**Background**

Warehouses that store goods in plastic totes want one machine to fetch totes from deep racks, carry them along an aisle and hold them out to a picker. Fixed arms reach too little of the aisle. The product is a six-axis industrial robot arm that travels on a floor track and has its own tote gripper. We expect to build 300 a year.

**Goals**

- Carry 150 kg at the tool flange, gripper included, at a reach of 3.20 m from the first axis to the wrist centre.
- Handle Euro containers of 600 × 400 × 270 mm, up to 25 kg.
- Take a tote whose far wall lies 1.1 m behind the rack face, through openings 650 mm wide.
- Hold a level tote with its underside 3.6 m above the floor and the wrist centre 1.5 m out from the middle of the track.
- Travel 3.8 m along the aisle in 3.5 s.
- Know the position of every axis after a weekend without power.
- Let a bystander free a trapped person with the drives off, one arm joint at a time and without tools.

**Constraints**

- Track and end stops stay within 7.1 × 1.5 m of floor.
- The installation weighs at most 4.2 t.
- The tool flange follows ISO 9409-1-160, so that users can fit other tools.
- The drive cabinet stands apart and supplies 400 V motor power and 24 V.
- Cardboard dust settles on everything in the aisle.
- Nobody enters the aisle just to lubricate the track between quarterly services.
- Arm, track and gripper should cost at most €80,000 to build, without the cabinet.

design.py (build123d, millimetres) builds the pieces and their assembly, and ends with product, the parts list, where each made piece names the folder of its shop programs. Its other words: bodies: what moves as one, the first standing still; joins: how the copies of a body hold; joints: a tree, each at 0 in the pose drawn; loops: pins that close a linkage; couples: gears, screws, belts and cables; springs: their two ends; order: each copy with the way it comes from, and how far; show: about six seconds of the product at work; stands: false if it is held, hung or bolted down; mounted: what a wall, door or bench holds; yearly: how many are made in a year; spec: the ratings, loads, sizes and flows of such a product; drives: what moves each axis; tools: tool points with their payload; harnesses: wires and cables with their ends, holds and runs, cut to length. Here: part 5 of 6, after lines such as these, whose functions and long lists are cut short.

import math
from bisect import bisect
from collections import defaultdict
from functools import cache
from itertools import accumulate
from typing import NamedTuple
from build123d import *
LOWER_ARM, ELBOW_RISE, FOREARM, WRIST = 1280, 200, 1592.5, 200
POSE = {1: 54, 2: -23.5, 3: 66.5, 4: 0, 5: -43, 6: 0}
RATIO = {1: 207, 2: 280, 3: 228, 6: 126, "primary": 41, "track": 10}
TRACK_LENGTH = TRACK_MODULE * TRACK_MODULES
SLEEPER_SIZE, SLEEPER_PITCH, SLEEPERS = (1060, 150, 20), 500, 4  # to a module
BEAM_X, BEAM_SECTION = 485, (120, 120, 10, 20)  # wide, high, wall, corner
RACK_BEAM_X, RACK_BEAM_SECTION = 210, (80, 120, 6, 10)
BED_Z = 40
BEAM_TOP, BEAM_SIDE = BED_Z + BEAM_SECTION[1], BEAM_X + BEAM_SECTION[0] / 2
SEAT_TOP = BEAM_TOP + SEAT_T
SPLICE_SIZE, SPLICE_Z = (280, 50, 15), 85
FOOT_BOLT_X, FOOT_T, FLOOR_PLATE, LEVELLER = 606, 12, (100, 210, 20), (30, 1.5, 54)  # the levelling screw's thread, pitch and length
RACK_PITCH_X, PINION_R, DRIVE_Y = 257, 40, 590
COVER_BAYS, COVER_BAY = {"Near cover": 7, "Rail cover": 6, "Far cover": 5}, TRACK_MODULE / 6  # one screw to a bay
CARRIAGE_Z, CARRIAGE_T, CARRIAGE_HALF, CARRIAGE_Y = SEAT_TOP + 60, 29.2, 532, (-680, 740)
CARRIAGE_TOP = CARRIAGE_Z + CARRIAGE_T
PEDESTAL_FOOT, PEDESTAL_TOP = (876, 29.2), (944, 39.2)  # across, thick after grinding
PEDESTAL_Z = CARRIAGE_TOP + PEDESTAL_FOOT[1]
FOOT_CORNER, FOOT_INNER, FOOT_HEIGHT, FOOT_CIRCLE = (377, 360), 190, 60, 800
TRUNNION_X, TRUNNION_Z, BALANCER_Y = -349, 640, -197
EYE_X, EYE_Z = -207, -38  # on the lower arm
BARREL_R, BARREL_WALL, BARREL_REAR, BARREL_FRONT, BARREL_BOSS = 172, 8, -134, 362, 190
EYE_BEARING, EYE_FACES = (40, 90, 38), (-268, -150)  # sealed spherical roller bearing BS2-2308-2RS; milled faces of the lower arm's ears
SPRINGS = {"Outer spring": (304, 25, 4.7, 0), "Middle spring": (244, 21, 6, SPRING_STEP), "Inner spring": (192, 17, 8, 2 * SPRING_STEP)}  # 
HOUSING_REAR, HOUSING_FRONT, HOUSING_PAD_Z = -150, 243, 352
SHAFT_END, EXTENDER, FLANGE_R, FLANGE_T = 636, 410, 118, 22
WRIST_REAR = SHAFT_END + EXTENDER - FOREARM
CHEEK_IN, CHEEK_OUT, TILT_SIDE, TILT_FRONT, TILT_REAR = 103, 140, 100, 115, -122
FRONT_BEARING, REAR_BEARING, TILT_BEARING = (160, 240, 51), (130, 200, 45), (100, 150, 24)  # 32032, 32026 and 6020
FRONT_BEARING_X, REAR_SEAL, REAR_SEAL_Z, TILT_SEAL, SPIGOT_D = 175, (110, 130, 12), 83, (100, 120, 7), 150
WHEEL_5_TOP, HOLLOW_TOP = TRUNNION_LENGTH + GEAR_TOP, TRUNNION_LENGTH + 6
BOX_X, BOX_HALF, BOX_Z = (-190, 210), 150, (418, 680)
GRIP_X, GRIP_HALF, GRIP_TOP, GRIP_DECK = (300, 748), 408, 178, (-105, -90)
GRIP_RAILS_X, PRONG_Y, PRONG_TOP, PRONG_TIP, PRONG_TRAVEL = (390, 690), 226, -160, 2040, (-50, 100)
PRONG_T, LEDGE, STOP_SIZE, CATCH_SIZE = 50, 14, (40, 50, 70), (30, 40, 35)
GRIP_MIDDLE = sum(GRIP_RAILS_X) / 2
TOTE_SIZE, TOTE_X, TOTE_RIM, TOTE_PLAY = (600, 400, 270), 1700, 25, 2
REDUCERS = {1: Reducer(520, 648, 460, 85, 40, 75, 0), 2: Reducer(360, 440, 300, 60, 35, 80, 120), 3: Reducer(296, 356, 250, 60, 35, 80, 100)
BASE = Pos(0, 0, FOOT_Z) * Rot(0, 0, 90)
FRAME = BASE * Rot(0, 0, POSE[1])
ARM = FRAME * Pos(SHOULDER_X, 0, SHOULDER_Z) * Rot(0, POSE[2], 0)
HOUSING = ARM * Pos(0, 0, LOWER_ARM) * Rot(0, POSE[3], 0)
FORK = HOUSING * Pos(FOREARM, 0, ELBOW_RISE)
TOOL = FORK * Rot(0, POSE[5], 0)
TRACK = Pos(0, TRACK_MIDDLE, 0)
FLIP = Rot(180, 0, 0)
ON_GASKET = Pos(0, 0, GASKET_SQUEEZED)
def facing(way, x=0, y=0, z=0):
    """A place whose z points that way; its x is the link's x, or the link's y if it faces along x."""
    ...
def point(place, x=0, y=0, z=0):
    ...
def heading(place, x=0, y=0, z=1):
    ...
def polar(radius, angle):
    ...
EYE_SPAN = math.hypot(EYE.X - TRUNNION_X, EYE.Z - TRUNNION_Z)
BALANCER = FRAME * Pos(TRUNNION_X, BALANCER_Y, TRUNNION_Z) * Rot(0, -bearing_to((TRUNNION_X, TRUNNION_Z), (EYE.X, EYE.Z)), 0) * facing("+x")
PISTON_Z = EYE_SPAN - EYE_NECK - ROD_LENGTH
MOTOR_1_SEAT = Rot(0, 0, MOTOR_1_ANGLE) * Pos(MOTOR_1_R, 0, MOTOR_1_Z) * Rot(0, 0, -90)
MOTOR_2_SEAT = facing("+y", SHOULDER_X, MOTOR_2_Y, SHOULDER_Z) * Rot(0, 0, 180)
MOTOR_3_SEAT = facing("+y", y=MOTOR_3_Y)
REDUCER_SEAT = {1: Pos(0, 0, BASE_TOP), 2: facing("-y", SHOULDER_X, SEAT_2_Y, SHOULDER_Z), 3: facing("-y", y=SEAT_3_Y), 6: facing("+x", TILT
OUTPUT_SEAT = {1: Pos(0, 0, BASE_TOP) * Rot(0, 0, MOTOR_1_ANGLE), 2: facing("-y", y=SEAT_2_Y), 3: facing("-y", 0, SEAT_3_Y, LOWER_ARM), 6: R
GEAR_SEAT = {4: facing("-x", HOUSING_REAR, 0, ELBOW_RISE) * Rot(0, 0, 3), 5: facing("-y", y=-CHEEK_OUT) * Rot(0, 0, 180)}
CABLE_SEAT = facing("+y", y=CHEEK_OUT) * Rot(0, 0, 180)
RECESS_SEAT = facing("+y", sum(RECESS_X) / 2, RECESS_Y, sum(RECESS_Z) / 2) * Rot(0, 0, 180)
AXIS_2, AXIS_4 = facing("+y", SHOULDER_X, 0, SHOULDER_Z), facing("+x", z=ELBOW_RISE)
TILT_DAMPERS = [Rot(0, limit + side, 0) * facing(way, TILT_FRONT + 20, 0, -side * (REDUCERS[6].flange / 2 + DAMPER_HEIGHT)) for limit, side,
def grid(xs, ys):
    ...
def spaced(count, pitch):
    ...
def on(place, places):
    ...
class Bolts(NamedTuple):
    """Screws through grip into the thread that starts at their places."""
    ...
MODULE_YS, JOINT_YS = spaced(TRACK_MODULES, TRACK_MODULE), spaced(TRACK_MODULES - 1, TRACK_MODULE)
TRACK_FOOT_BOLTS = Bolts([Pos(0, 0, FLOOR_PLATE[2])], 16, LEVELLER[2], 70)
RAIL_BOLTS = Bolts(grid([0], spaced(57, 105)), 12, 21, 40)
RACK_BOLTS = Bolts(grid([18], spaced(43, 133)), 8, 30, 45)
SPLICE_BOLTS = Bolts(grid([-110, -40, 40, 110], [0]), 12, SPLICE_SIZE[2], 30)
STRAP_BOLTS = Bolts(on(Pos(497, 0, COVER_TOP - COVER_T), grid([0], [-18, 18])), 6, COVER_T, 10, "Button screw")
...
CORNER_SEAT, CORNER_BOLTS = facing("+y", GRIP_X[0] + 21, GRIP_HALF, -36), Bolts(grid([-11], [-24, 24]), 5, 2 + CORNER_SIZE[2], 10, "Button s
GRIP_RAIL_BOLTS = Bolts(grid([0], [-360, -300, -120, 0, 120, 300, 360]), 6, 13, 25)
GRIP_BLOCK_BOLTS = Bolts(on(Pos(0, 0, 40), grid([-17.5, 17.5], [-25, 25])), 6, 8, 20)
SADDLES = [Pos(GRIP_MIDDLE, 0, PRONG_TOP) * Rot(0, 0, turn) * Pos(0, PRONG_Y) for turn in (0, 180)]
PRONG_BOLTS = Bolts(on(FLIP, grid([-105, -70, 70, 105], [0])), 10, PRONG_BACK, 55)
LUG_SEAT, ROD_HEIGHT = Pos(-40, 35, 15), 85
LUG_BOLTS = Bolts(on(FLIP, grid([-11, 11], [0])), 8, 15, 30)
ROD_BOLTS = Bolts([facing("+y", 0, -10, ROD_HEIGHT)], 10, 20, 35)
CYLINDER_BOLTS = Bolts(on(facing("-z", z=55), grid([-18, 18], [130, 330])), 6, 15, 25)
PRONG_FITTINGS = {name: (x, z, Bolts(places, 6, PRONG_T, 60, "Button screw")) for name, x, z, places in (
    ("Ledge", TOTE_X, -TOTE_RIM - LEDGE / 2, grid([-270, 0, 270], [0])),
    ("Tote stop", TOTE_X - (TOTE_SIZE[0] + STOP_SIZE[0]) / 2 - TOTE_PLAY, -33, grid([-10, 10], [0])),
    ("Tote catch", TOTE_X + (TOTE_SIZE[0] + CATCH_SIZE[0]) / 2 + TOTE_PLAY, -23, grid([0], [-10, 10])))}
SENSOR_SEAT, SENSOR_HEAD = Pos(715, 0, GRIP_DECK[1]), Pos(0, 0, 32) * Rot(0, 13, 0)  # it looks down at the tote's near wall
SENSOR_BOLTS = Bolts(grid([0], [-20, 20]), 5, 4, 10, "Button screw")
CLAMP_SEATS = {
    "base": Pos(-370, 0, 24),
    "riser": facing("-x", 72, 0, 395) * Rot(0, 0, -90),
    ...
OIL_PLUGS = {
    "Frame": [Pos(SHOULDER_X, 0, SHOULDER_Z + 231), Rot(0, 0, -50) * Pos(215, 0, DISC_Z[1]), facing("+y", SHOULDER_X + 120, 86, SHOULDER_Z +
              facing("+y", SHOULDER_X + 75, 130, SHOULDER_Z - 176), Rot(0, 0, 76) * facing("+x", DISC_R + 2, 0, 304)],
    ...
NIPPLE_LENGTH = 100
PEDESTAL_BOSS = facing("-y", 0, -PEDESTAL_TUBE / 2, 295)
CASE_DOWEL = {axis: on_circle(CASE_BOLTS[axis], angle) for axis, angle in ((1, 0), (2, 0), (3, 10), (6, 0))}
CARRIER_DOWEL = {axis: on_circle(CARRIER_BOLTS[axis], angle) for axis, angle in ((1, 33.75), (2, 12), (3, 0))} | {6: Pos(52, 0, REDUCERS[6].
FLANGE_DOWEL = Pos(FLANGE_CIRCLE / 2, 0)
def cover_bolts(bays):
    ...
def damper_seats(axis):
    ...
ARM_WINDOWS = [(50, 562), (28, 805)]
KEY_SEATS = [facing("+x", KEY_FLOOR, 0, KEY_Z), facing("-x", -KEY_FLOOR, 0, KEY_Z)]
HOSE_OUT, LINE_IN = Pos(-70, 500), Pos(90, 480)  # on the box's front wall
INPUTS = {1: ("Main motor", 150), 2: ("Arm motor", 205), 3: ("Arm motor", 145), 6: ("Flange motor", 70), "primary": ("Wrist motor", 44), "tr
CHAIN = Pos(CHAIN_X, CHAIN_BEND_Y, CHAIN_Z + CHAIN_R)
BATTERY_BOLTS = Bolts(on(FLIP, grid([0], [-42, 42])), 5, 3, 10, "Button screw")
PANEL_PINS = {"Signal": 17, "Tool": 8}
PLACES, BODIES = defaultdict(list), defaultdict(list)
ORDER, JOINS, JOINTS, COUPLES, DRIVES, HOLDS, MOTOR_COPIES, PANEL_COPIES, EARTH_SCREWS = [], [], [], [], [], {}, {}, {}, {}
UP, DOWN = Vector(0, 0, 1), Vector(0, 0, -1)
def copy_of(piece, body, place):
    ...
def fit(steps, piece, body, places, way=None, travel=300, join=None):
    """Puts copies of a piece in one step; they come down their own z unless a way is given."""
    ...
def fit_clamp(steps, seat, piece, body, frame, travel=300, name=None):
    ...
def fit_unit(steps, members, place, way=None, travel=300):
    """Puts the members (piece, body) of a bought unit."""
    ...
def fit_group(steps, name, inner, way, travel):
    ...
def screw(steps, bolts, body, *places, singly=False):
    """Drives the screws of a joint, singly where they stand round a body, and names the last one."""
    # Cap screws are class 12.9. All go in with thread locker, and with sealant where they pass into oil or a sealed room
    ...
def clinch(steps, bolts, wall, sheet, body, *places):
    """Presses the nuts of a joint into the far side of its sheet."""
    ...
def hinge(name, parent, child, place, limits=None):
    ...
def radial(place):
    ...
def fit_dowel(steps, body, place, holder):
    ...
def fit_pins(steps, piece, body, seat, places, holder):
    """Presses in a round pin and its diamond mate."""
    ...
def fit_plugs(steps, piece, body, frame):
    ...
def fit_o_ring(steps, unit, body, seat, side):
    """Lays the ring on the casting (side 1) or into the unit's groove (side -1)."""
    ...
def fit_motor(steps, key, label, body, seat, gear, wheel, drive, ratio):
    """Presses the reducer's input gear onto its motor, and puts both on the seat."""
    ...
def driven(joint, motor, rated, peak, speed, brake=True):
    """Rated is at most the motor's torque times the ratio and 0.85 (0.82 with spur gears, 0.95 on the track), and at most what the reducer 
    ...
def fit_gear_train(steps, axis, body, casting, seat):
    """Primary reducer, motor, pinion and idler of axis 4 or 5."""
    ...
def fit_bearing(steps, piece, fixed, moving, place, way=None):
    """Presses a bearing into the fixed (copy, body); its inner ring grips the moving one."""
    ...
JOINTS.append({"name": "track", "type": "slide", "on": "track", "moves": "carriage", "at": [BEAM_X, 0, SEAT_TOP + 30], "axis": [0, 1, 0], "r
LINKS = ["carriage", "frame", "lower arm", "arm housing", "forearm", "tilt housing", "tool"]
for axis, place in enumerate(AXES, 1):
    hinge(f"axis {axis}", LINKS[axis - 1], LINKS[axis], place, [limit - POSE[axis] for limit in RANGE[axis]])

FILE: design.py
def weld_module(steps, middle):
    """MAG fillet welds. The seats are milled in one set-up after welding, so that rails and rack lie true to each other."""
    sides, ys = [TRACK * Pos(0, middle) * Rot(0, 0, turn) for turn in (0, 180)], spaced(SLEEPERS, SLEEPER_PITCH)
    sleepers = fit(steps, "Sleeper", "track", on(sides[0], grid([0], ys)))
    for piece, seat, place in (*(("Track beam", "Rail seat", side * Pos(BEAM_X, 0)) for side in sides), ("Rack beam", "Rack seat", sides[0] * Pos(RACK_BEAM_X, 0))):
        beam = fit(steps, piece, "track", place)[0]
        JOINS.extend([beam, sleeper, "weld"] for sleeper in sleepers)
        fit(steps, seat, "track", place * Pos(0, 0, SEAT_TOP), join=(beam, "weld"))
        if piece == "Track beam":
            fit(steps, "Track foot", "track", on(place * Pos(0, 0, BED_Z), grid([BEAM_SECTION[0] / 2], ys)), join=(beam, "weld"))
            if middle:
                end = TRACK * Pos(place.position.X, 0) * Rot(0, 0, 180 * (middle > 0)) * facing("-y", 0, -TRACK_LENGTH / 2, BED_Z)
                fit(steps, "Track end", "track", end, join=(beam, "weld"))
    return [side * Pos(FOOT_BOLT_X, y) for side in sides for y in ys]


def assemble_track(steps):
    sides = [TRACK, TRACK * Rot(0, 0, 180)]
    for k, middle in enumerate(MODULE_YS, 1):
        bench = []
        feet = weld_module(bench, middle)
        fit(bench, "Levelling screw", "track", [foot * Pos(0, 0, FLOOR_PLATE[2]) for foot in feet], travel=60)
        fit(steps, "Floor plate", "track", feet)
        fit_group(steps, f"module {k}", bench, UP, 300)
        screw(steps, TRACK_FOOT_BOLTS, "track", *feet)  # they hold the module down, and lock its levelling screws
    for splice in (side * facing("+x", BEAM_SIDE, y, SPLICE_Z) for side in sides for y in JOINT_YS):
        fit(steps, "Splice plate", "track", splice)
        screw(steps, SPLICE_BOLTS, "track", splice)
    fit(steps, "Chain tray", "track", TRACK * TRAY)
    clinch(steps, CHAIN_BOLTS[1], 3, "Chain tray-1", "track")
    screw(steps, TRAY_BOLTS, "track", TRACK * TRAY)
    for k, sleeper in enumerate(PLACES["Sleeper"][5::2], 1):
        fit_clamp(steps, "sleeper", "Floor clamp", "track", sleeper, name=f"sleeper {k}")
    EARTH_SCREWS["track"] = screw(steps, EARTH_BOLTS, "track", TRACK_EARTH)
    fit(steps, "Deck sheet", "track", TRACK * DECK)
    screw(steps, DECK_BOLTS, "track", TRACK * DECK)
    for x in (-BEAM_X, BEAM_X):
        rail = TRACK * Pos(x, 0, SEAT_TOP)
        blocks = [copy_of("Track block", "carriage", p * Pos(0, 0, SEAT_TOP)) for p in BLOCK_PLACES if p.position.X == x]
        steps.append({"put": [copy_of("Track rail", "track", rail), *blocks], "from": UP, "travel": 300})
        covered = [p for p in RAIL_BOLTS.places if any(abs(point(rail * p).Y - b.position.Y) < 100 for b in BLOCK_PLACES)]
        for places in ([p for p in RAIL_BOLTS.places if p not in covered], covered):
            screw(steps, RAIL_BOLTS._replace(places=places), "track", rail)
        steps[-1]["aside"] = {name: [0, 250, 0] for name in blocks}
    fit(steps, "Rack", "track", TRACK * Pos(RACK_BEAM_X, 0, SEAT_TOP))
    screw(steps, RACK_BOLTS, "track", TRACK * Pos(RACK_BEAM_X, 0, SEAT_TOP))
    for end in list(PLACES["Track end"]):
        fit(steps, "Track buffer", "track", end * BUFFER_SEAT)
        screw(steps, BUFFER_BOLTS, "track", end * BUFFER_SEAT)
    bench = []
    fit(bench, "Carriage plate", "carriage", Pos(0, 0, CARRIAGE_Z))
    for seat, (piece, _) in LINE_SEATS.items():
        fit_clamp(bench, seat, piece, "carriage", Pos(0, 0, CARRIAGE_Z), 30)
    fit_group(steps, "carriage", bench, UP, 300)
    screw(steps, BLOCK_BOLTS, "carriage", *PLACES["Track block"])

    bench = []
    foot = fit(bench, "Pedestal foot", "carriage", Pos(0, 0, CARRIAGE_TOP))[0]
    tube = fit(bench, "Pedestal tube", "carriage", Pos(0, 0, PEDESTAL_Z), join=(foot, "weld"))[0]
    fit(bench, "Pedestal boss", "carriage", Pos(0, 0, PEDESTAL_Z) * PEDESTAL_BOSS, join=(tube, "weld"))
    ribs = fit(bench, "Pedestal rib", "carriage", [Rot(0, 0, 22.5 + 45 * k) * facing("-y", 0, 7.5, PEDESTAL_Z) for k in range(8)], UP, 600, (tube, "weld"))
    top = fit(bench, "Pedestal top", "carriage", BASE * Pos(0, 0, -PEDESTAL_TOP[1]), join=(tube, "weld"))[0]
    JOINS.extend([rib, plate, "weld"] for rib in ribs for plate in (foot, top))
    fit_group(steps, "pedestal", bench, UP, 400)
    screw(steps, PEDESTAL_BOLTS, "carriage", Pos(0, 0, CARRIAGE_TOP), singly=True)
    fit_pins(steps, "Guide pin", "carriage", BASE * Pos(0, 0, -35), GUIDE_PINS, top)
    fit_clamp(steps, "pedestal", "Pedestal clamp", "carriage", Pos(0, 0, PEDESTAL_Z), 30)
    for name, rib in (("side rib", 7), ("rear rib", 0)):
        fit_clamp(steps, "rib", "Rib clamp", "carriage", PLACES["Pedestal rib"][rib], 30, name)
    fit(steps, "Service bracket", "carriage", SERVICE, travel=200)
    screw(steps, SERVICE_BOLTS, "carriage", SERVICE)
    for piece, seat in (("Lubricator", PUMP_SEAT), ("Metering valve", VALVE_SEAT)):
        fit(steps, piece, "carriage", SERVICE * seat, travel=100)
        screw(steps, PUMP_BOLTS, "carriage", SERVICE * seat)
    fit(steps, "Line gland", "carriage", Pos(0, 0, CARRIAGE_Z) * LINE_GLAND, travel=30)
    fit(steps, "Oil nozzle", "carriage", Pos(0, 0, CARRIAGE_Z) * NOZZLE_SEAT, travel=30)
    fit_clamp(steps, "oil line", "Line clamp", "carriage", Pos(0, 0, CARRIAGE_Z), 30)
    fit(steps, "Chain bracket", "carriage", Location())
    clinch(steps, CHAIN_BOLTS[0], 4, "Chain bracket-1", "carriage")
    screw(steps, CHAIN_BRACKET_BOLTS, "carriage")
    steps.append({"put": [copy_of("Chain lower run", "track", CHAIN), copy_of("Chain upper run", "carriage", CHAIN)], "in_place": "threaded"})
    screw(steps, CHAIN_BOLTS[0], "carriage")
    screw(steps, CHAIN_BOLTS[1], "track")

    bench = []
    _, output = fit_unit(bench, [("Track gearbox case", "carriage"), ("Track gearbox output", "track pinion")], DRIVE_SEAT)
    pinion = fit(bench, "Track pinion", "track pinion", DRIVE_SEAT, DOWN, join=(output, "press"))[0]
    fit_group(steps, "track gearbox", bench, UP, 800)
    screw(steps, DRIVE_BOLTS, "carriage", DRIVE_SEAT)
    hinge("track pinion", "carriage", "track pinion", DRIVE_SEAT)
    COUPLES.append({"follows": "track pinion", "drive": "track", "ratio": math.degrees(1 / PINION_R), "between": [pinion, "Rack-1"], "unit": True})
    seat = DRIVE_SEAT * Pos(0, 0, 150)
    driven("track", fit_motor(steps, "track", 7, "carriage", seat, "Track gearbox input", output, "track pinion", RATIO["track"]), 6600, 15000, 1600)
    screw(steps, MOTOR_BOLTS["Main motor"], "carriage", seat)
    seams = [bays * COVER_BAY - TRACK_LENGTH / 2 for bays in accumulate(COVER_BAYS.values())]
    for turn in (Rot(0, 0, 0), Rot(0, 0, 180)):
        straps, outward = {seam: TRACK * Pos(0, seam) * turn for seam in seams[:-1]}, heading(turn, 1, 0, 0)
        for (piece, bays), seam in zip(COVER_BAYS.items(), seams):
            half = bays * COVER_BAY / 2
            cover = TRACK * Pos(0, seam - half) * turn
            fit(steps, piece, "track", cover, outward)
            screw(steps, cover_bolts(bays), "track", cover)
            if seam in straps:
                steps.append({"put": [copy_of("Cover strap", "track", straps[seam])], "path": [[0, 50, 0], outward * 300]})
            under = [p for strap in straps.values() for p in on(strap, STRAP_BOLTS.places) if abs(p.position.Y - cover.position.Y) < half]
            screw(steps, STRAP_BOLTS._replace(places=under), "track")

def fit_reducer(steps, axis, case_frame, carrier_frame, way=None):
    """The case rides on the inner link of the joint, but at the elbow on the outer one."""
    case_body, carrier_body = (LINKS[3], LINKS[2]) if axis == 3 else LINKS[axis - 1 : axis + 1]
    seat, output, onto_casting = case_frame * REDUCER_SEAT[axis], carrier_frame * OUTPUT_SEAT[axis], axis in (2, 3)
    if onto_casting:
        fit_o_ring(steps, f"Reducer {axis}", case_body, seat, 1)
        fit_dowel(steps, case_body, seat * radial(CASE_DOWEL[axis]), {2: "Frame-1", 3: "Arm housing-1"}[axis])
    if axis == 1:
        fit_dowel(steps, carrier_body, output * radial(CARRIER_DOWEL[1]) * FLIP, "Frame-1")
    case = copy_of(f"Reducer {axis} case", case_body, seat)
    carrier = copy_of(f"Reducer {axis} carrier", carrier_body, output)
    bench = [{"put": [case, carrier], "from": way or heading(seat), "travel": 600}]  # its dowels are pressed in while it lies on the anvil
    if not onto_casting:
        fit_o_ring(bench, f"Reducer {axis}", case_body, seat, -1)
        fit_dowel(bench, case_body, seat * radial(CASE_DOWEL[axis]) * FLIP, case)
    if axis != 1:
        fit_dowel(bench, carrier_body, output * radial(CARRIER_DOWEL[axis]), carrier)
    fit_group(steps, f"reducer {axis}", bench, way or heading(seat), 600)


def fit_main_motor(steps, axis, body, seat, *rating):
    driven(f"axis {axis}", fit_motor(steps, axis, axis, body, seat, f"Reducer {axis} input", f"Reducer {axis} carrier-1", f"axis {axis}", RATIO[axis]), *rating)
    screw(steps, MOTOR_BOLTS[INPUTS[axis][0]], body, seat)


def assemble_turret(steps):
    bench = []
    fit(bench, "Frame", "frame", FRAME)
    fit(bench, "Stop pin", "frame", FRAME * STOP_PIN)
    screw(bench, STOP_BOLTS, "frame", FRAME * STOP_PIN)
    fit(bench, "Stop sleeve", "frame", FRAME * STOP_PIN, join=("Stop pin-1", "glue"))
    fit_clamp(bench, "riser", "Riser clamp", "frame", FRAME, 30)
    fit(bench, "Entry plate", "frame", FRAME * ENTRY_SEAT, travel=30)
    screw(bench, ENTRY_BOLTS, "frame", FRAME * ENTRY_SEAT)
    fit_clamp(bench, "recess", "Branch clamp", "frame", FRAME, 30)
    fit_clamp(bench, "shoulder", "Arm clamp", "frame", FRAME)
    fit_reducer(bench, 1, BASE, FRAME, DOWN)
    screw(bench, CARRIER_BOLTS[1], "frame", FRAME * OUTPUT_SEAT[1])  # flange sealant closes this joint
    fit(bench, "Base", "carriage", BASE, DOWN)
    screw(bench, CASE_BOLTS[1], "carriage", BASE * REDUCER_SEAT[1])
    drain = BASE * REDUCER_SEAT[1] * OIL_PLUGS["Reducer 1 case"][0]
    fit(bench, "Drain nipple", "carriage", drain)
    fit(bench, "Oil plug", "carriage", drain * Pos(0, 0, NIPPLE_LENGTH))
    fit_clamp(bench, "base", "Trunk clamp", "carriage", BASE, 30)
    fit(bench, "Bottom cover", "carriage", BASE, DOWN)
    screw(bench, BOTTOM_BOLTS, "carriage", BASE)
    fit_group(steps, "turret", bench, UP, 300)
    for piece, places in (("Washer M24", FOOT_BOLTS.raised(FOOT_HEIGHT)), ("Eye bolt", LIFTING_EYES)):
        for place in places:
            fit(steps, piece, "carriage", BASE * place, travel=60)
    screw(steps, FOOT_BOLTS, "carriage", BASE, singly=True)
    fit_main_motor(steps, 1, "frame", FRAME * MOTOR_1_SEAT, 4900, 11000, 100)
    fit_reducer(steps, 2, FRAME, ARM)
    screw(steps, CASE_BOLTS[2], "frame", FRAME * REDUCER_SEAT[2])
    fit_main_motor(steps, 2, "frame", FRAME * MOTOR_2_SEAT, 6600, 15000, 85)
    fit_plugs(steps, "Frame", "frame", FRAME)

    bench = []
    fit(bench, "Lower arm", "lower arm", ARM)
    for seat in damper_seats(2) + damper_seats(3):
        fit(bench, "Damper", "lower arm", ARM * seat, travel=40)
    for seat, (x, z) in zip(("arm low", "arm high"), ARM_WINDOWS):  # in through the windows
        fit_clamp(bench, seat, "Arm clamp", "lower arm", ARM)
        at = CLAMP_SEATS[seat].position
        bench[-1] = {"put": bench[-1]["put"], "path": [point(ARM, *move) - ARM.position for move in ((0, -15, 0), (x - at.X, 0, z - at.Z), (0, 200, 0))]}
    fit_group(steps, "lower arm", bench, heading(ARM, 0, -1, 0), 500)
    screw(steps, CARRIER_BOLTS[2], "lower arm", ARM * OUTPUT_SEAT[2])


def assemble_balancer(steps):
    bench, front, rear = [], BALANCER * Pos(0, 0, BARREL_FRONT), BALANCER * facing("-z", z=BARREL_REAR)
    piston, eye = BALANCER * Pos(0, 0, PISTON_Z), BALANCER * Pos(0, 0, EYE_SPAN) * Rot(0, -90, 0)
    fit(bench, "Balancer housing", "balancer", BALANCER)
    for seat in BARREL_SEATS:
        fit(bench, "Trunnion bush", "balancer", BALANCER * seat, join=("Balancer housing-1", "press"))
    fit(bench, "Rod guide", "balancer", front)
    screw(bench, GUIDE_BOLTS, "balancer", front)
    fit(bench, "Rod bush", "balancer", front * Pos(0, 0, -53), join=("Rod guide-1", "press"))
    fit(bench, "Rod seal", "balancer", front * Pos(0, 0, 7.5), join=("Rod guide-1", "press"))
    for spring, (*_, seat) in SPRINGS.items():
        fit(bench, spring, "balancer", piston * Pos(0, 0, seat), heading(rear), 600)
    rod = []
    fit(rod, "Pull rod", "pull rod", piston)
    fit(rod, "Piston", "pull rod", piston, heading(rear))
    screw(rod, PISTON_BOLTS, "pull rod", piston)
    fit_group(bench, "piston", rod, heading(rear), 700)
    fit(bench, "Rod eye", "pull rod", eye, heading(front))
    outer, _ = fit_unit(bench, [("Eye bearing outer", "pull rod"), ("Eye bearing inner", "lower arm")], eye * Pos(0, 0, -EYE_BEARING[2] / 2), travel=150)
    JOINS.append([outer, "Rod eye-1", "press"])  # the inner ring is clamped on its pin
    fit(bench, "Balancer end", "balancer", rear)
    screw(bench, END_BOLTS, "balancer", rear)
    fit(bench, "Balancer cap", "balancer", rear * Pos(0, 0, 12))
    screw(bench, CAP_BOLTS, "balancer", rear)
    fit(steps, "Eye spacer", "lower arm", ARM * facing("+y", EYE_X, BALANCER_Y + EYE_BEARING[2] / 2, EYE_Z), heading(ARM * EYE_PIN_SEAT))
    fit_group(steps, "balancer", bench, heading(rear), 900)
    steps[-1]["aside"] = {"Eye spacer-1": heading(ARM, 0, 1, 0) * 6.5}  # it stands back in its bore until the clamp screw draws it in
    for seat in TRUNNION_SEATS:
        fit(steps, "Trunnion pin", "frame", FRAME * seat)
        screw(steps, TRUNNION_BOLTS, "frame", FRAME * seat)
    fit(steps, "Eye pin", "lower arm", ARM * EYE_PIN_SEAT)
    for bolts in (EYE_PIN_BOLTS, EYE_CLAMP_BOLTS):
        screw(steps, bolts, "lower arm", ARM * EYE_PIN_SEAT)
    hinge("balancer swing", "frame", "balancer", BALANCER * facing("+x"))
    JOINTS.append({"name": "balancer stroke", "type": "slide", "on": "balancer", "moves": "pull rod", "at": front.position, "axis": heading(front), "range": [-25, 210]})


def assemble_upper_arm(steps):
    bench, tube, rear = [], HOUSING * AXIS_4, HOUSING * GEAR_SEAT[4]
    housing, shaft = ("Arm housing-1", "arm housing"), ("Forearm shaft-1", "forearm")
    fit(bench, "Arm housing", "arm housing", HOUSING)
    fit_bearing(bench, "Front bearing", housing, shaft, tube * Pos(0, 0, FRONT_BEARING_X))
    fit(bench, "Front seal", "arm housing", tube * facing("-z", z=HOUSING_FRONT), heading(tube), join=(housing[0], "press"))
    fit(bench, "Forearm shaft", "forearm", tube, travel=600)
    fit_bearing(bench, "Rear bearing", housing, shaft, rear * Pos(0, 0, -REAR_BEARING[2]))
    fit(bench, "Lock nut", "forearm", rear)  # it bears on the rear cone, and sets the preload of both bearings by their rolling torque, cold
    for seat in KEY_SEATS:
        fit(bench, "Key", "forearm", tube * seat)
    fit(bench, "Wheel 4", "forearm", rear * Rot(0, 0, -3), join=(shaft[0], "press"))  # shrunk on at 150 C, against the shaft's shoulder
    driven("axis 4", fit_gear_train(bench, 4, "arm housing", housing[0], rear), 1400, 3200, 170)
    fit(bench, "Rear gasket", "arm housing", rear)
    cover, rear = [], rear * ON_GASKET
    fit(cover, "Rear cover", "arm housing", rear)
    fit(cover, "Rear seal", "arm housing", rear * facing("-z", z=REAR_SEAL_Z + REAR_SEAL[2]), join=("Rear cover-1", "press"))
    fit_plugs(cover, "Rear cover", "arm housing", rear)
    fit_group(bench, "rear cover", cover, heading(rear), 200)
    screw(bench, REAR_COVER_BOLTS, "arm housing", rear)
    fit_clamp(bench, "belly", "Wrist clamp", "arm housing", HOUSING)
    fit_reducer(bench, 3, HOUSING, ARM)
    screw(bench, CASE_BOLTS[3], "arm housing", HOUSING * REDUCER_SEAT[3])
    fit_plugs(bench, "Arm housing", "arm housing", HOUSING)
    fit_main_motor(bench, 3, "arm housing", HOUSING * MOTOR_3_SEAT, 5000, 12000, 90)
    fit_clamp(bench, "elbow", "Arm clamp", "arm housing", HOUSING)
    fit_clamp(bench, "nose", "Arm clamp", "arm housing", HOUSING, 30)
    fit_group(steps, "upper arm", bench, heading(HOUSING, 0, 1, 0), 400)
    screw(steps, CARRIER_BOLTS[3], "lower arm", ARM * OUTPUT_SEAT[3])
    flange = tube * Pos(0, 0, SHAFT_END)
    fit_dowel(steps, "forearm", flange * FLANGE_DOWEL, shaft[0])
    fit(steps, "Extender", "forearm", flange)
    fit(steps, "Hose bracket", "forearm", tube * HOSE_BRACKET, heading(HOUSING), 100)
    screw(steps, HOSE_BRACKET_BOLTS, "forearm", flange, singly=True)
    screw(steps, FLANGE_BOLTS._replace(places=[p for p in FLANGE_BOLTS.places if p not in HOSE_BRACKET_BOLTS.places]), "forearm", flange, singly=True)
    fit_dowel(steps, "forearm", flange * Pos(0, 0, EXTENDER) * FLANGE_DOWEL, "Extender-1")


def assemble_wrist(steps):
    drive, tilt, bench, front = [], [], [], TOOL * REDUCER_SEAT[6]
    fit_reducer(drive, 6, TOOL, TOOL)
    fit_plugs(drive, "Reducer 6 case", "tilt housing", front)
    fit_main_motor(drive, 6, "tilt housing", front * facing("-z", z=-REDUCERS[6].back), 570, 1400, 190)
    fit(tilt, "Tilt housing", "tilt housing", TOOL)
    fit_group(tilt, "drive 6", drive, heading(front), 300)
    screw(tilt, CASE_BOLTS[6]._replace(places=[p for p in CASE_BOLTS[6].places if p not in STAY_FOOT_BOLTS.places]), "tilt housing", front)
    fit(tilt, "Stator strap", "tilt housing", front * STAY_SEAT)
    screw(tilt, STAY_FOOT_BOLTS, "tilt housing", front)
    fit(tilt, "Tilt cover", "tilt housing", TOOL * facing("-x", TILT_REAR))
    screw(tilt, TILT_COVER_BOLTS, "tilt housing", TOOL * facing("-x", TILT_REAR))
    fit(tilt, "Tool disc", "tool", front * Pos(0, 0, REDUCERS[6].out))
    screw(tilt, CARRIER_BOLTS[6], "tool", front)

    fit(bench, "Wrist fork", "forearm", FORK)
    for seat in TILT_DAMPERS:
        fit(bench, "Damper", "forearm", FORK * seat, travel=40)
    fit_clamp(bench, "neck", "Neck clamp", "forearm", FORK)
    fit_clamp(bench, "cheek", "Tilt clamp", "forearm", FORK)
    fit_group(bench, "tilt housing", tilt, heading(FORK, 1, 0, 0), 400)
    for seat, side, piece, bolts in zip((GEAR_SEAT[5], CABLE_SEAT), TILT_SEATS, ("Wheel 5", "Hollow trunnion"), (WHEEL_BOLTS, HOLLOW_BOLTS)):
        cheek = FORK * seat
        fit(bench, "Tilt seal", "forearm", cheek * Pos(0, 0, CHEEK_IN - CHEEK_OUT), join=("Wrist fork-1", "press"))
        trunnion, race = [], cheek * Pos(0, 0, -TILT_BEARING[2])
        fit(trunnion, piece, "tilt housing", TOOL * side)
        if seat is CABLE_SEAT:  # measured, and peeled until it is TILT_PRELOAD thicker than its gap
            fit(trunnion, "Bearing shim", "tilt housing", cheek, -heading(cheek))
        else:
            fit_pins(bench, "Wheel pin", "tilt housing", TOOL * side * Pos(0, 0, -16), WHEEL_PINS, "Tilt housing-1")
        bearing = "Sealed tilt bearing" if seat is CABLE_SEAT else "Tilt bearing"  # the cable's cheek is dry; the other holds the gear oil
        fit_bearing(trunnion, bearing, ("Wrist fork-1", "forearm"), (f"{piece}-1", "tilt housing"), race, -heading(cheek))
        fit_group(bench, f"{piece} with its bearing", trunnion, heading(cheek), 300)  # the cheek is warmed to 80 C, so that no press load passes the balls
        screw(bench, bolts, "tilt housing", TOOL * side)
    fit_clamp(bench, "trunnion", "Trunnion clamp", "tilt housing", TOOL * TILT_SEATS[1])
    gears = FORK * GEAR_SEAT[5]
    driven("axis 5", fit_gear_train(bench, 5, "forearm", "Wrist fork-1", gears), 1135, 2600, 120)
    fit(bench, "Gear gasket", "forearm", gears)
    gears *= ON_GASKET
    fit(bench, "Gear cover", "forearm", gears)
    screw(bench, GEAR_COVER_BOLTS, "forearm", gears)
    fit_plugs(bench, "Gear cover", "forearm", gears)
    fit_group(steps, "wrist", bench, heading(FORK, 1, 0, 0), 200)
    neck = FORK * facing("+x", WRIST_REAR)
    for seat in FLANGE_BOLTS.raised(FLANGE_T):
        fit(steps, "Washer M12", "forearm", neck * seat, heading(neck, *tuple(seat.position)[:2], 0), 40)
    screw(steps, WRIST_BOLTS, "forearm", neck, singly=True)


def assemble_electrics(steps):
    panel = BASE * PANEL
    fit(steps, "Earth bar", "carriage", BASE * BASE_EARTH)
    EARTH_SCREWS["base"] = screw(steps, EARTH_BAR_BOLTS, "carriage", BASE * BASE_EARTH)
    bench = []
    fit(bench, "Connector panel", "carriage", BASE)
    fit(bench, "Connector floor", "carriage", BASE, DOWN, join=("Connector panel-1", "weld"))
    fit_group(steps, "connector box", bench, heading(panel), 300)
    for bolts in PANEL_BOLTS:
        screw(steps, bolts, "carriage", BASE)
    for piece, place, bolts in (("Blank plate", BLANK_PLATE, PLATE_BOLTS), ("Socket plate", SOCKET_PLATE, PLATE_BOLTS), ("Power socket", POWER_SOCKET, POWER_BOLTS)):
        clinch(steps, bolts, 2.5, "Connector panel-1", "carriage", panel * place)
        fit(steps, piece, "carriage", panel * place)
        screw(steps, bolts, "carriage", panel * place)
    fit(steps, "Blanking plug", "carriage", panel * SOCKET_PLATE * BLANKS["Socket plate"])
    for name, (kind, place) in PANEL_SOCKETS.items():
        seat = panel * SOCKET_PLATE * place
        PANEL_COPIES[name] = f"M23 {PANEL_PINS[kind]}", seat, *(fit(steps, f"{kind} {half}", "carriage", seat)[0] for half in ("socket", "plug"))
    fit(steps, "Power plug", "carriage", panel * POWER_SOCKET)

    fit(steps, "Box bracket", "arm housing", HOUSING)
    screw(steps, BRACKET_BOLTS, "arm housing", HOUSING)
    bench, wall = [], HOUSING * facing("+x", BOX_X[1])
    fit(bench, "Box body", "arm housing", HOUSING)
    for bolts in (*LID_BOLTS, CONTROLLER_BOLTS.at(CONTROLLER_SEAT)):
        clinch(bench, bolts, 2, "Box body-1", "arm housing", HOUSING)
    fit(bench, "Box rear", "arm housing", HOUSING * facing("+x", BOX_X[0]), -heading(wall), join=("Box body-1", "weld"))  # TIG corner seams
    fit(bench, "Box front", "arm housing", wall * Pos(0, 0, -2), join=("Box body-1", "weld"))
    fit_group(steps, "elbow box", bench, heading(HOUSING), 300)
    screw(steps, BOX_BOLTS, "arm housing", HOUSING)
    for seat in BOX_BOLTS.places:  # in from the side
        nut = copy_of("Box nut", "arm housing", HOUSING * seat * facing("-z", z=-5))
        steps.append({"put": [nut], "path": [heading(HOUSING) * -16, heading(HOUSING, 0, seat.position.Y, 0).normalized() * 400]})
    for gland, place in (("Hose gland", HOSE_OUT), ("Cable gland", LINE_IN)):
        fit(steps, gland, "arm housing", wall * place)
        fit(steps, f"{gland} nut", "arm housing", wall * place * Pos(0, 0, -2), -heading(wall), 50)
    fit(steps, "Gripper controller", "arm housing", HOUSING * CONTROLLER_SEAT)
    screw(steps, CONTROLLER_BOLTS, "arm housing", HOUSING * CONTROLLER_SEAT)

    fit(steps, "Recess gasket", "frame", FRAME * RECESS_SEAT)
    bench, recess = [], FRAME * RECESS_SEAT * ON_GASKET
    fit(bench, "Recess cover", "frame", recess)
    well, floor = [], recess * WELL_SEAT * Pos(0, 0, WELL_FLOOR - WELL_SIZE[2])
    fit(well, "Button well", "frame", recess * WELL_SEAT)
    buttons = fit(well, "Brake button", "frame", on(floor, grid([0], BUTTON_YS)), travel=60)
    fit(well, "Button nut", "frame", on(floor * facing("-z", z=-WELL_FLOOR), grid([0], BUTTON_YS)), travel=40)
    fit_group(bench, "buttons", well, -heading(recess), 60)  # sealant closes its rim
    JOINS.extend([button, "Brake board-1", "solder"] for button in buttons)
    fit(bench, "Blanking plug", "frame", recess * BLANKS["Recess cover"])
    for board, seat in BOARD_SEATS.items():
        fit(bench, "Standoff", "frame", on(recess * seat, BOARD_HOLES[board]))
        screw(bench, BOARD_BOLTS[board], "frame", recess)
        fit(bench, board, "frame", recess * seat)
        screw(bench, Bolts(BOARD_HOLES[board], 3, 1.6, 8, "Button screw"), "frame", recess * seat)
    fit(bench, "Battery", "frame", recess * BATTERY_SEAT)
    screw(bench, BATTERY_BOLTS, "frame", recess * BATTERY_SEAT)
    fit_group(steps, "boards", bench, heading(recess), 200)
    screw(steps, RECESS_BOLTS, "frame", recess)

    fit(steps, "Connector hood", "carriage", BASE, heading(panel))
    screw(steps, HOOD_BOLTS, "carriage", BASE)
    fit(steps, "Cable gasket", "forearm", FORK * CABLE_SEAT)
    cover = FORK * CABLE_SEAT * ON_GASKET
    fit(steps, "Cable cover", "forearm", cover)
    screw(steps, CABLE_COVER_BOLTS, "forearm", cover)
    for window in on(HOUSING * AXIS_4, WINDOWS):
        fit(steps, "Window cover", "forearm", window)
        screw(steps, WINDOW_BOLTS, "forearm", window)
    for name, seat in (("forearm", PLACES["Hose bracket"][0] * FOREARM_HOLDER), ("wrist", cover * WRIST_HOLDER)):
        HOLDS[name] = {"by": fit(steps, "Hose holder", "forearm", seat, travel=60)[0], "at": point(seat, z=HOLDER_HEIGHT), "along": heading(seat, 1, 0, 0)}
        screw(steps, HOLDER_BOLTS, "forearm", seat)


def assemble_gripper(steps):
    flange, forward = TOOL * facing("+x", WRIST), heading(TOOL, 1, 0, 0)
    fit(steps, "Tool pin", "tool", flange * Pos(0, 0, -12) * radial(TOOL_PIN[0]), join=("Tool disc-1", "press"))
    fit(steps, "Tool adapter", "tool", flange)
    screw(steps, TOOL_BOLTS, "tool", flange)
    fit_dowel(steps, "tool", flange * radial(NECK_DOWEL), "Tool adapter-1")
    fit_unit(steps, [("Slip ring rotor", "tool"), ("Slip ring stator", "tilt housing")], flange)
    fit(steps, "Gripper flange", "tool", flange)
    for bolts, body in ((NECK_BOLTS, "tool"), (ROTOR_BOLTS, "tool"), (STAY_BOLTS, "tilt housing")):
        screw(steps, bolts, body, flange)

    bench, hands = [], ("left prong", "right prong")
    cheeks = [TOOL * Pos(0, y) for y in (CHEEK_Y, -CHEEK_Y)]
    fit(bench, "Gripper deck", "tool", TOOL)
    fit(bench, "Gripper back", "tool", TOOL, -forward)
    screw(bench, BACK_BOLTS, "tool", TOOL)
    fit(bench, "Gripper cheek", "tool", cheeks)
    screw(bench, CHEEK_BACK_BOLTS, "tool", *cheeks)
    fit(bench, "Rail guard", "tool", cheeks, DOWN)
    screw(bench, CHEEK_DECK_BOLTS, "tool", *cheeks)
    for x in GRIP_RAILS_X:
        rail = TOOL * facing("-z", x, 0, GRIP_DECK[0])
        unit = [copy_of("Gripper rail", "tool", rail)] + [copy_of("Gripper block", hand, rail * Pos(0, y)) for hand, y in zip(hands, (-PRONG_Y, PRONG_Y))]
        bench.append({"put": unit, "from": DOWN, "travel": 100})
        screw(bench, GRIP_RAIL_BOLTS, "tool", rail)
    for hand, saddle, side, way in zip(hands, on(TOOL, SADDLES), (1, -1), ("+y", "-y")):
        slide, finger, lug, inside = [], [], saddle * LUG_SEAT, side * (PRONG_Y - PRONG_T / 2)
        fit(slide, "Saddle", hand, saddle)
        fit(slide, "Drive lug", hand, lug)
        screw(slide, LUG_BOLTS, hand, lug)
        fit_group(bench, f"saddle of the {hand}", slide, DOWN, 200)
        screw(bench, GRIP_BLOCK_BOLTS, hand, *[TOOL * facing("-z", x, side * PRONG_Y, GRIP_DECK[0]) for x in GRIP_RAILS_X])
        fit(finger, "Prong", hand, TOOL * Pos(GRIP_MIDDLE, side * PRONG_Y, PRONG_TOP))
        for piece, (x, z, bolts) in PRONG_FITTINGS.items():
            place = TOOL * facing(way, x, inside, PRONG_TOP + z)
            fit(finger, piece, hand, place, -heading(place))
            screw(finger, bolts, hand, place)
        fit_group(bench, hand, finger, DOWN, 200)
        screw(bench, PRONG_BOLTS, hand, saddle)
        cylinder = fit_unit(bench, [("Prong cylinder", "tool"), ("Prong cylinder rod", hand)], lug)
        screw(bench, ROD_BOLTS, hand, lug)
        screw(bench, CYLINDER_BOLTS, "tool", lug)
        JOINTS.append({"name": hand, "type": "slide", "on": "tool", "moves": hand, "at": point(lug, 0, -100, ROD_HEIGHT), "axis": heading(lug, 0, 1, 0), "range": PRONG_TRAVEL})
        driven(hand, cylinder, 800, 800, 50, brake=False)  # its screw locks itself
    fit(bench, "Tote sensor", "tool", TOOL * SENSOR_SEAT)
    screw(bench, SENSOR_BOLTS, "tool", TOOL * SENSOR_SEAT)
    fit_clamp(bench, "gripper", "Deck clamp", "tool", TOOL)
    fit_group(steps, "gripper", bench, forward, 200)
    screw(steps, ADAPTER_BOLTS, "tool", TOOL * facing("+x", GRIP_X[0]), singly=True)
    bench, arm = [], flange * HOSE_ARM_SEAT
    fit(bench, "Hose arm", "tilt housing", arm)
    for place in (facing("-z", z=HOSE_ARM_SUNK), Pos(0, 0, HOSE_ARM[2] - HOSE_ARM_SUNK)):
        fit(bench, "Hose arm nut", "tilt housing", arm * place, travel=40)
    fit(bench, "Hose elbow", "tilt housing", arm * Pos(0, 0, HOSE_ARM[2]), travel=40)
    fit_group(steps, "hose arm", bench, heading(arm), 100)
    fit(steps, "Gripper hood", "tool", TOOL)
    screw(steps, TOP_BOLTS, "tool", TOOL)
    screw(steps, SIDE_BOLTS, "tool", TOOL * Pos(0, GRIP_HALF))
    screw(steps, SIDE_BOLTS._replace(places=[p * FLIP for p in SIDE_BOLTS.places]), "tool", TOOL * Pos(0, -GRIP_HALF))
    fit(steps, "Corner plate", "tool", TOOL * CORNER_SEAT * Pos(0, 0, 2))
    screw(steps, CORNER_BOLTS, "tool", TOOL * CORNER_SEAT)
    fit(steps, "Box lid", "arm housing", HOUSING)
    for bolts in LID_BOLTS:
        screw(steps, bolts, "arm housing", HOUSING)
    fit(steps, "Tote", "tote", TOOL * Pos(TOTE_X, 0, PRONG_TOP), travel=400)
    JOINTS.append({"name": "tote", "type": "slide", "on": "left prong", "moves": "tote", "at": PLACES["Tote"][0].position, "axis": UP, "range": [0, 320], "loose": True})


for stage in (assemble_track, assemble_turret, assemble_balancer, assemble_upper_arm, assemble_wrist, assemble_electrics, assemble_gripper):
    stage(ORDER)

# ---------------------------------------------------------------- wiring
# The drive cabinet stands apart and feeds every rail, each behind its fuse, through the floor cables. Its stop circuit cuts the drives and the release line, so that all brakes close.
# Contacts that close without power then short the windings of motors 1 to 6. A buffer battery keeps up the brake supply and the track's brake button on the cabinet's door, but not the release line.
#   400 V, drive units 1 to 3, 18 A each     power socket 1 to 9      motors 1 to 3; 45 A for a second or two
#   400 V, drive units 4 to 6, 8, 8 and 4 A  power socket 10 to 18    motors 4 to 6
#   24 V brake supply and release, 3.8 A     power socket 19 to 21    brake board, and from there a pair to each brake
#   protective earth                         the leading contact, 22  bar on the base, and from there a wire to each motor; the track has a lead of its own
#   24 V and RS-422, 0.2 A                   signal socket 1          measurement board, and from there a screened cable to each of the seven resolvers; the track's leaves by signal socket 2
#   7.2 V battery, 1 mA                      its own lead             measurement board, which then excites the resolvers in short bursts and counts their turns
#   24 V tool supply, 5 A, and CAN           tool socket              gripper controller, and from there by conduit and slip ring to both actuators and the tote sensor
#   400 V, drive unit 7, 18 A; 24 V, 0.8 A   floor cable              track motor and its brake

BRAKE_AMPS = {1: 0.8, 2: 0.8, 3: 0.8, 4: 0.5, 5: 0.5, 6: 0.4}
MOTOR_WIRES = {1: (4, 18), 2: (4, 18), 3: (4, 18), 4: (1.25, 8), 5: (1.25, 8), 6: (0.75, 4)}  # mm2, amps
TOOL_SUPPLY, TOOL_AMPS = (("TOOL24V", "red"), ("TOOL0V", "black")), 5  # 4 mm2 on the floor, 2.5 in the arm and 1.5 to each actuator lose under 1.2 V
# The last net of each signal cable is its screen, whose drain wire has a pin of its own
BUS_NETS = ("+24V", "GND", "TXP", "TXN", "RXP", "RXN", "GND")
PAIR_COLOURS = ("white", "brown", "green", "yellow", "grey", "pink", "black")
RESOLVER_SIGNALS = ("SINP", "SINN", "COSP", "COSN")


def resolver_nets(axis):
    return ["EXC", "GND", *(f"{signal}{axis}" for signal in RESOLVER_SIGNALS), "GND"]


def plug(copy, kind, place, **more):
    return {"on": copy, "by": kind, "at": place.position, "out": heading(place), "row": heading(place, 1, 0, 0), **more}


def earth_lug(copy, seat, way):
    return {"on": copy, "by": "ring M6", "at": seat.position, "out": heading(seat, *way), "row": heading(seat)}


def passing(frame, at, along, **more):
    return {"at": point(frame, *at), "along": heading(frame, *along), **more}


def clamps(*names):
    return {name: HOLDS[name] for name in names}


SMALL_PLUGS = ("Mini-Fit 2x3", "M8 8")  # inside the wrist; the round plug carries the screen through


def motor_plugs(axis):
    """Power and brake share a 600 V plug; the resolver has its own."""
    housing, sockets = MOTOR_COPIES[axis]
    kinds = SMALL_PLUGS if axis in (5, 6) else ("M23 6", "M12 8")
    plugs = {f"{name} {axis}": plug(housing, kind, socket, keyed="by reach and label") for name, kind, socket in zip(("motor", "resolver"), kinds, sockets)}
    if axis == 5:
        plugs["resolver 5"]["exit"] = heading(FORK, -1, 0, 0)  # angled, under the cable cover
    return plugs


def inline_plugs(way, harness, names, mates):
    """One half of the two plug pairs behind the cable cover, where the tilt housing's lead joins the arm's harness."""
    return {name: plug("Wrist fork-1", kind, place * facing(way) * Pos(0, 0, 6), mates=f"{harness}.{mate}", keyed="by reach and label") for name, mate, kind, place in zip(names, mates, SMALL_PLUGS, INLINE)}


def motor_wires(axis):
    size, amps = MOTOR_WIRES[axis]
    phases = [[f"{net}{axis}", f"power.{3 * (axis - 1) + pin}", f"motor {axis}.{pin}", f"{size} mm2 ETFE flex 600 V {colour}", amps] for pin, (net, colour) in enumerate(zip("UVW", ("brown", "black", "grey")), 1)]
    earth = ["PE", f"earth.{axis}", f"motor {axis}.4", f"{size} mm2 ETFE flex 600 V green-yellow", 0]
    brake = ((f"BRAKE{axis}", axis, 5, "red"), ("GND", axis + 6, 6, "blue"))
    return [*phases, earth, *([net, f"brakes.{start}", f"motor {axis}.{end}", f"0.5 mm2 ETFE flex 600 V {colour}", BRAKE_AMPS[axis]] for net, start, end, colour in brake)]


def signal_cable(start, first, end, last, nets, amps, mm2=0.14, d=4.4):
    cores = [[net, str(first + k), str(last + k), colour, amps] for k, (net, colour) in enumerate(zip(nets, PAIR_COLOURS))]
    return {"kind": f"7x{mm2} screened robot cable, three twisted pairs and a drain wire, 600 V jacket", "d": d, "from": start, "to": end, "cores": cores}


def resolver_cable(axis):
    return signal_cable("lower resolvers" if axis < 4 else "upper resolvers", 7 * ((axis - 1) % 3) + 1, f"resolver {axis}", 1, resolver_nets(axis), 0.02)


def sleeved(*via):
    return {"via": list(via), "cover": "sleeve"}


BOX_WALL = HOUSING * facing("+x", BOX_X[1])
CONTROLLER_PORTS = [HOUSING * CONTROLLER_SEAT * facing("+x", 88, y, z) for y, z in ((35, 60), (-35, 80))]
INLINE = [FORK * Pos(-228, CHEEK_OUT + 8, z) for z in (42, 24)]
ARM_INLINE, WRIST_INLINE = ("motor 6", "resolver 6"), ("power in", "resolver in")

ARM_HARNESS = {
    "name": "Arm",
    "after": "Gripper controller-1",
    "ends": {
        "power": plug("Connector panel-1", "heavy-duty 22", BASE * PANEL * POWER_SOCKET * facing("-z", z=-14), drawn="Power socket-1", amps=40),
        **{f"{name} in": plug("Socket plate-1", kind, seat * facing("-z", z=-14), drawn=socket, keyed="coded inserts") for name, (kind, seat, socket, _) in PANEL_COPIES.items()},
        **{name: {"board": "Brake board-1", "ref": f"J{k}", "keyed": "red housings"} for k, name in enumerate(("brake supply", "brakes"), 1)},
        **{name: {"board": "Measurement board-1", "ref": f"J{k}"} for k, name in enumerate(("bus", "lower resolvers", "upper resolvers"), 1)},
        **{name: end for axis in range(1, 6) for name, end in motor_plugs(axis).items()},
        "earth": plug("Earth bar-1", "ferrule", BASE * BASE_EARTH * Pos(0, 0, EARTH_BAR_BOLTS.grip) * Rot(0, 0, 90), pitch=9, after=EARTH_SCREWS["base"]),
        "tool supply": plug("Gripper controller-1", "pluggable 5.08 4", CONTROLLER_PORTS[0], fitted_in_place=True),
        **inline_plugs("-x", "Wrist", ARM_INLINE, WRIST_INLINE),
    },
    "holds": {
        **clamps("base", "riser", "recess", "shoulder", "arm low", "arm high", "elbow", "nose", "belly", "neck"),
        "panel fork": passing(BASE, (-430, -10, 72), (1, 0.2, 0)),
        "frame fork": passing(FRAME, (0, 0, 445), (0, 0, 1)),
        "entry": passing(FRAME * ENTRY_SEAT, (0, 0, 5), (0, 0, -1), by="Entry plate-1"),
        "board fork": passing(FRAME, (175, 95, 520), (0.3, 1, 0)),
        "motor fork": passing(FRAME, (26, 215, 640), (0, 0.65, 0.75)),
        "box fork": passing(HOUSING, (205, 60, 385), (0, 1, -0.3)),
        "elbow fork": passing(HOUSING, (235, 200, 170), (0.3, 0.1, -1)),
        "wrist fork": passing(FORK, (-430, 70, 0), (0.4, 1, 0)),
        "cheek fork": passing(FORK, (-310, CHEEK_OUT + 12, 33), (1, 0, 0)),
        "gland": passing(BOX_WALL * LINE_IN, (0, 0, 12), (0, 0, -1), by="Cable gland-1"),
    },
    "runs": [
        sleeved("power", 260, "panel fork", 62, "base"),
        ["base", 670, point(BASE, -90, 0, 60), "riser"],  # no sleeve: the wires lie loose here, and each takes axis 1's turn over its whole length
        sleeved("riser", 50, "frame fork"),
        ["bus in", 180, "panel fork"],
        ["track in", 165, "panel fork"],
        ["tool in", 180, "panel fork"],
        {"via": ["earth", 300, point(BASE, -510, 90, 76), "panel fork"], "cover": "ties"},
        sleeved("frame fork", 125, "entry", 140, "board fork"),
        ["board fork", 155, "brake supply"],
        ["board fork", 160, "brakes"],
        ["board fork", 160, "bus"],
        ["board fork", 160, "lower resolvers"],
        ["board fork", 165, "upper resolvers"],
        sleeved("frame fork", 240, "recess", 66, "motor fork"),
        sleeved("motor fork", 175, point(FRAME, 25, 305, 675), "motor 1"),
        ["motor fork", 200, point(FRAME, 40, 295, 695), "resolver 1"],
        sleeved("motor fork", 290, "motor 2"),
        ["motor fork", 285, "resolver 2"],
        sleeved("frame fork", 465, point(FRAME, 25, -60, 520), point(FRAME, 45, -220, 490), "shoulder"),
        sleeved("shoulder", 1035, point(FRAME, 190, -540, 610), point(ARM, 0, -450, 0), point(ARM, 50, -290, 140), "arm low", 655, "arm high"),
        sleeved("arm high", 1230, point(HOUSING, 0, -380, 0), point(HOUSING, 90, -480, 150), point(HOUSING, 190, -320, 290), "elbow"),
        sleeved("elbow", 150, "box fork", 200, "nose", 90, "elbow fork"),
        sleeved("box fork", 250, point(HOUSING, 290, 130, 410), "gland", 175, "tool supply"),
        sleeved("elbow fork", 245, "motor 3"),
        ["elbow fork", 205, "resolver 3"],
        sleeved("elbow fork", 85, "motor 4"),
        ["elbow fork", 120, "resolver 4"],
        sleeved("elbow fork", 435, point(HOUSING, 130, 165, 102), point(HOUSING, -60, 165, 100), "belly"),
        sleeved("belly", 2080, point(HOUSING, -340, 110, 90), point(HOUSING, -290, 10, 190), point(HOUSING, 600, 0, ELBOW_RISE), "neck", 95, "wrist fork"),
        ["wrist fork", 180, "motor 5"],
        ["wrist fork", 140, "resolver 5"],
        sleeved("wrist fork", 165, "cheek fork"),
        ["cheek fork", 70, "motor 6"],
        ["cheek fork", 49, "resolver 6"],
    ],
    "wires": [wire for axis in POSE for wire in motor_wires(axis)]
    + [["PE", "power.22", "earth.7", "4 mm2 ETFE flex 600 V green-yellow", 0]]
    + [[net, f"tool in.{pin}", f"tool supply.{pin}", f"2.5 mm2 ETFE flex 600 V {colour}", TOOL_AMPS] for pin, (net, colour) in enumerate(TOOL_SUPPLY, 1)]
    + [[net, f"power.{18 + pin}", f"brake supply.{pin}", f"0.75 mm2 ETFE flex 600 V {colour}", sum(BRAKE_AMPS.values())] for pin, (net, colour) in enumerate((("+24V", "red"), ("RELEASE", "orange"), ("GND", "blue")), 1)],
    "cables": [
        *map(resolver_cable, POSE),
        signal_cable("bus in", 1, "bus", 1, BUS_NETS, 0.2),
        signal_cable("track in", 1, "bus", 8, resolver_nets(7), 0.02),
        {"kind": "2x0.25 screened robot cable, twisted pair, 600 V jacket", "d": 4.4, "from": "tool in", "to": "tool supply", "cores": [["CANH", "5", "3", "white", 0.05], ["CANL", "6", "4", "blue", 0.05]]},
    ],
}

# Between its clamps on cheek and trunnion the lead lies in an open coil round axis 5, which winds and unwinds and so spares it the twist: radius and height over the cheek, every 60 degrees
WRIST_COIL = [point(FORK * CABLE_SEAT, *polar(r, 90 + 60 * k), z) for k, (r, z) in enumerate(((60, 42), (64, 42), (65, 40), (65, 36), (64, 30), (60, 24), (52, 20)))]
WRIST_LEAD = {
    "name": "Wrist",
    "after": "Trunnion clamp-1",
    "ends": {**inline_plugs("+x", "Arm", WRIST_INLINE, ARM_INLINE), **{name: end | {"after": "@drive 6"} for name, end in motor_plugs(6).items()}},
    "holds": {**clamps("cheek", "trunnion"), "trunnion fork": passing(TOOL, (-7, 112, 0), (0, -1, 0))},
    "runs": [["power in", 125, "cheek", 450, *WRIST_COIL, "trunnion", 110, point(TOOL * TILT_SEATS[1], 12, 34, HOLLOW_TOP + 15), "trunnion fork", 53, "motor 6"],
             ["resolver in", 110, "cheek"], ["trunnion fork", 30, "resolver 6"]],
    "wires": [[net, end.replace("motor 6", "power in"), end, *wire] for net, _, end, *wire in motor_wires(6)],
    "cables": [signal_cable("resolver in", 1, "resolver 6", 1, resolver_nets(6), 0.02, 0.08, 3.6)],  # the fine gauge, for the coil
}

BATTERY_LEAD = {
    "name": "Battery",
    "after": "Battery-1",
    "ends": {"pack": plug("Battery-1", "lead", PLACES["Battery"][0] * Pos(0, 0, 42), pitch=3), "board": {"board": "Measurement board-1", "ref": "J4"}},
    "runs": [{"via": ["pack", 115, "board"], "cover": "twisted"}],
    "wires": [["BATTERY", "pack.1", "board.1", "AWG24 red", 0.01], ["GND", "pack.2", "board.2", "AWG24 black", 0.01]],
}

ACTUATOR_CORES = (("M+", "brown 1.5 mm2", 2.5), ("M-", "blue 1.5 mm2", 2.5), ("5V", "white", 0.02), ("POS", "black", 0.01), ("0V", "grey", 0.02))
ACTUATOR_CABLE = (ACTUATOR_CORES, 7.4, ", its motor pair 1.5 mm2")
SENSOR_CORES = (("24V", "brown", 0.05), ("OUT", "black", 0.01), ("0V", "blue", 0.05))
GRIPPER_LEADS = (("left", 0, *ACTUATOR_CABLE), ("right", 5, *ACTUATOR_CABLE), ("sensor", 10, SENSOR_CORES, 5.2, ""))  # and the ways of the slip ring before each
HOSE_LOOP = [(-110, 256, -150), (-85, 265, -255), (0, 285, -320), (100, 320, -265), (125, 345, -140)]
TOOL_FLANGE = TOOL * facing("+x", WRIST)


def gripper_cables(start, end=None):
    """The three cables from a row of 13 ways: to another such row, or each to its own unit."""
    return [{"kind": f"{len(cores)}x0.5 robot cable{more}", "d": d, "from": start, "to": end or unit,
             "cores": [[f"{unit} {net}", str(first + pin), str(first * bool(end) + pin), colour, amps] for pin, (net, colour, amps) in enumerate(cores, 1)]} for unit, first, cores, d, more in GRIPPER_LEADS]


TOOL_HARNESS = {
    "name": "Tool",
    "after": "@hose arm",
    "ends": {
        "controller": plug("Gripper controller-1", "pluggable 3.81 13", CONTROLLER_PORTS[1], fitted_in_place=True),
        "stator": plug("Slip ring stator-1", "mould", TOOL_FLANGE * HOSE_ARM_SEAT),
    },
    "holds": {
        **clamps("forearm", "wrist"),
        "box": passing(BOX_WALL * HOSE_OUT, (0, 0, 18), (0, 0, 1), by="Hose gland-1"),
        "elbow": passing(PLACES["Hose elbow"][0] * ELBOW_SOCKET, (0, 0, 16), (0, 0, -1), by="Hose elbow-1"),
    },
    "runs": [
        ["controller", 175, "box"],
        {"via": ["box", 1280, point(HOUSING, 360, -230, 480), point(HOUSING, 330, -350, 270), point(HOUSING, 380, -170, 280), "forearm"], "cover": "conduit 32"},
        {"via": ["forearm", 944, point(FORK, -450, 205, 130), "wrist"], "cover": "conduit 32"},
        {"via": ["wrist", 1040, *(point(TOOL, *p) for p in HOSE_LOOP), "elbow"], "cover": "conduit 32"},
        ["elbow", 330, point(TOOL_FLANGE * HOSE_ARM_SEAT, z=HOSE_ARM[2] - 20), "stator"],
    ],
    "cables": gripper_cables("controller", "stator"),
}

GRIPPER_HARNESS = {
    "name": "Gripper",
    "after": "@gripper",
    "ends": {
        "rotor": plug("Slip ring rotor-1", "mould", TOOL_FLANGE * ROTOR_LEAD),
        **{name: plug(f"Prong cylinder-{k + 1}", "M12 power 5", PLACES["Prong cylinder"][k] * Pos(0, -370, ROD_HEIGHT + 30) * Rot(0, 0, 90 * k), exit=heading(TOOL, *way), keyed="by reach and label", fitted_in_place=True)
           for k, (name, way) in enumerate((("left", (0, 1, 0)), ("right", (-1, 0, 0))))},
        "sensor": plug("Tote sensor-1", "M12 4", TOOL * SENSOR_SEAT * SENSOR_HEAD * Pos(0, 0, 16), exit=heading(TOOL, 0, 1, 0), fitted_in_place=True),
    },
    "holds": {**clamps("gripper"), "fork": passing(TOOL, (420, ROTOR_LEAD.position.X, 0), (1, 0, 0))},
    "runs": [["rotor", 91, "gripper", 45, "fork", 205, "left"], ["fork", 165, "right"], ["fork", 360, "sensor"]],
    "cables": gripper_cables("rotor"),
}

POWER_PINS = {start.removeprefix("power."): (net, wire.split()[-1], amps) for net, start, _, wire, amps in ARM_HARNESS["wires"] if start.startswith("power.")}
POWER_CORES = [[net, pin, pin, f"{colour} {4 if amps > 10 or net == 'PE' else 1.5} mm2", amps] for pin, (net, colour, amps) in POWER_PINS.items()]
TOOL_CORES = [[net, str(len(POWER_PINS) + pin), str(pin), f"{colour} 4 mm2", TOOL_AMPS] for pin, (net, colour) in enumerate(TOOL_SUPPLY, 1)]
TOOL_CORES += [[net, str(len(POWER_PINS) + pin), str(pin), f"{colour} 0.5 mm2", 0.05] for pin, net, colour in ((5, "CANH", "white"), (6, "CANL", "blue"))]
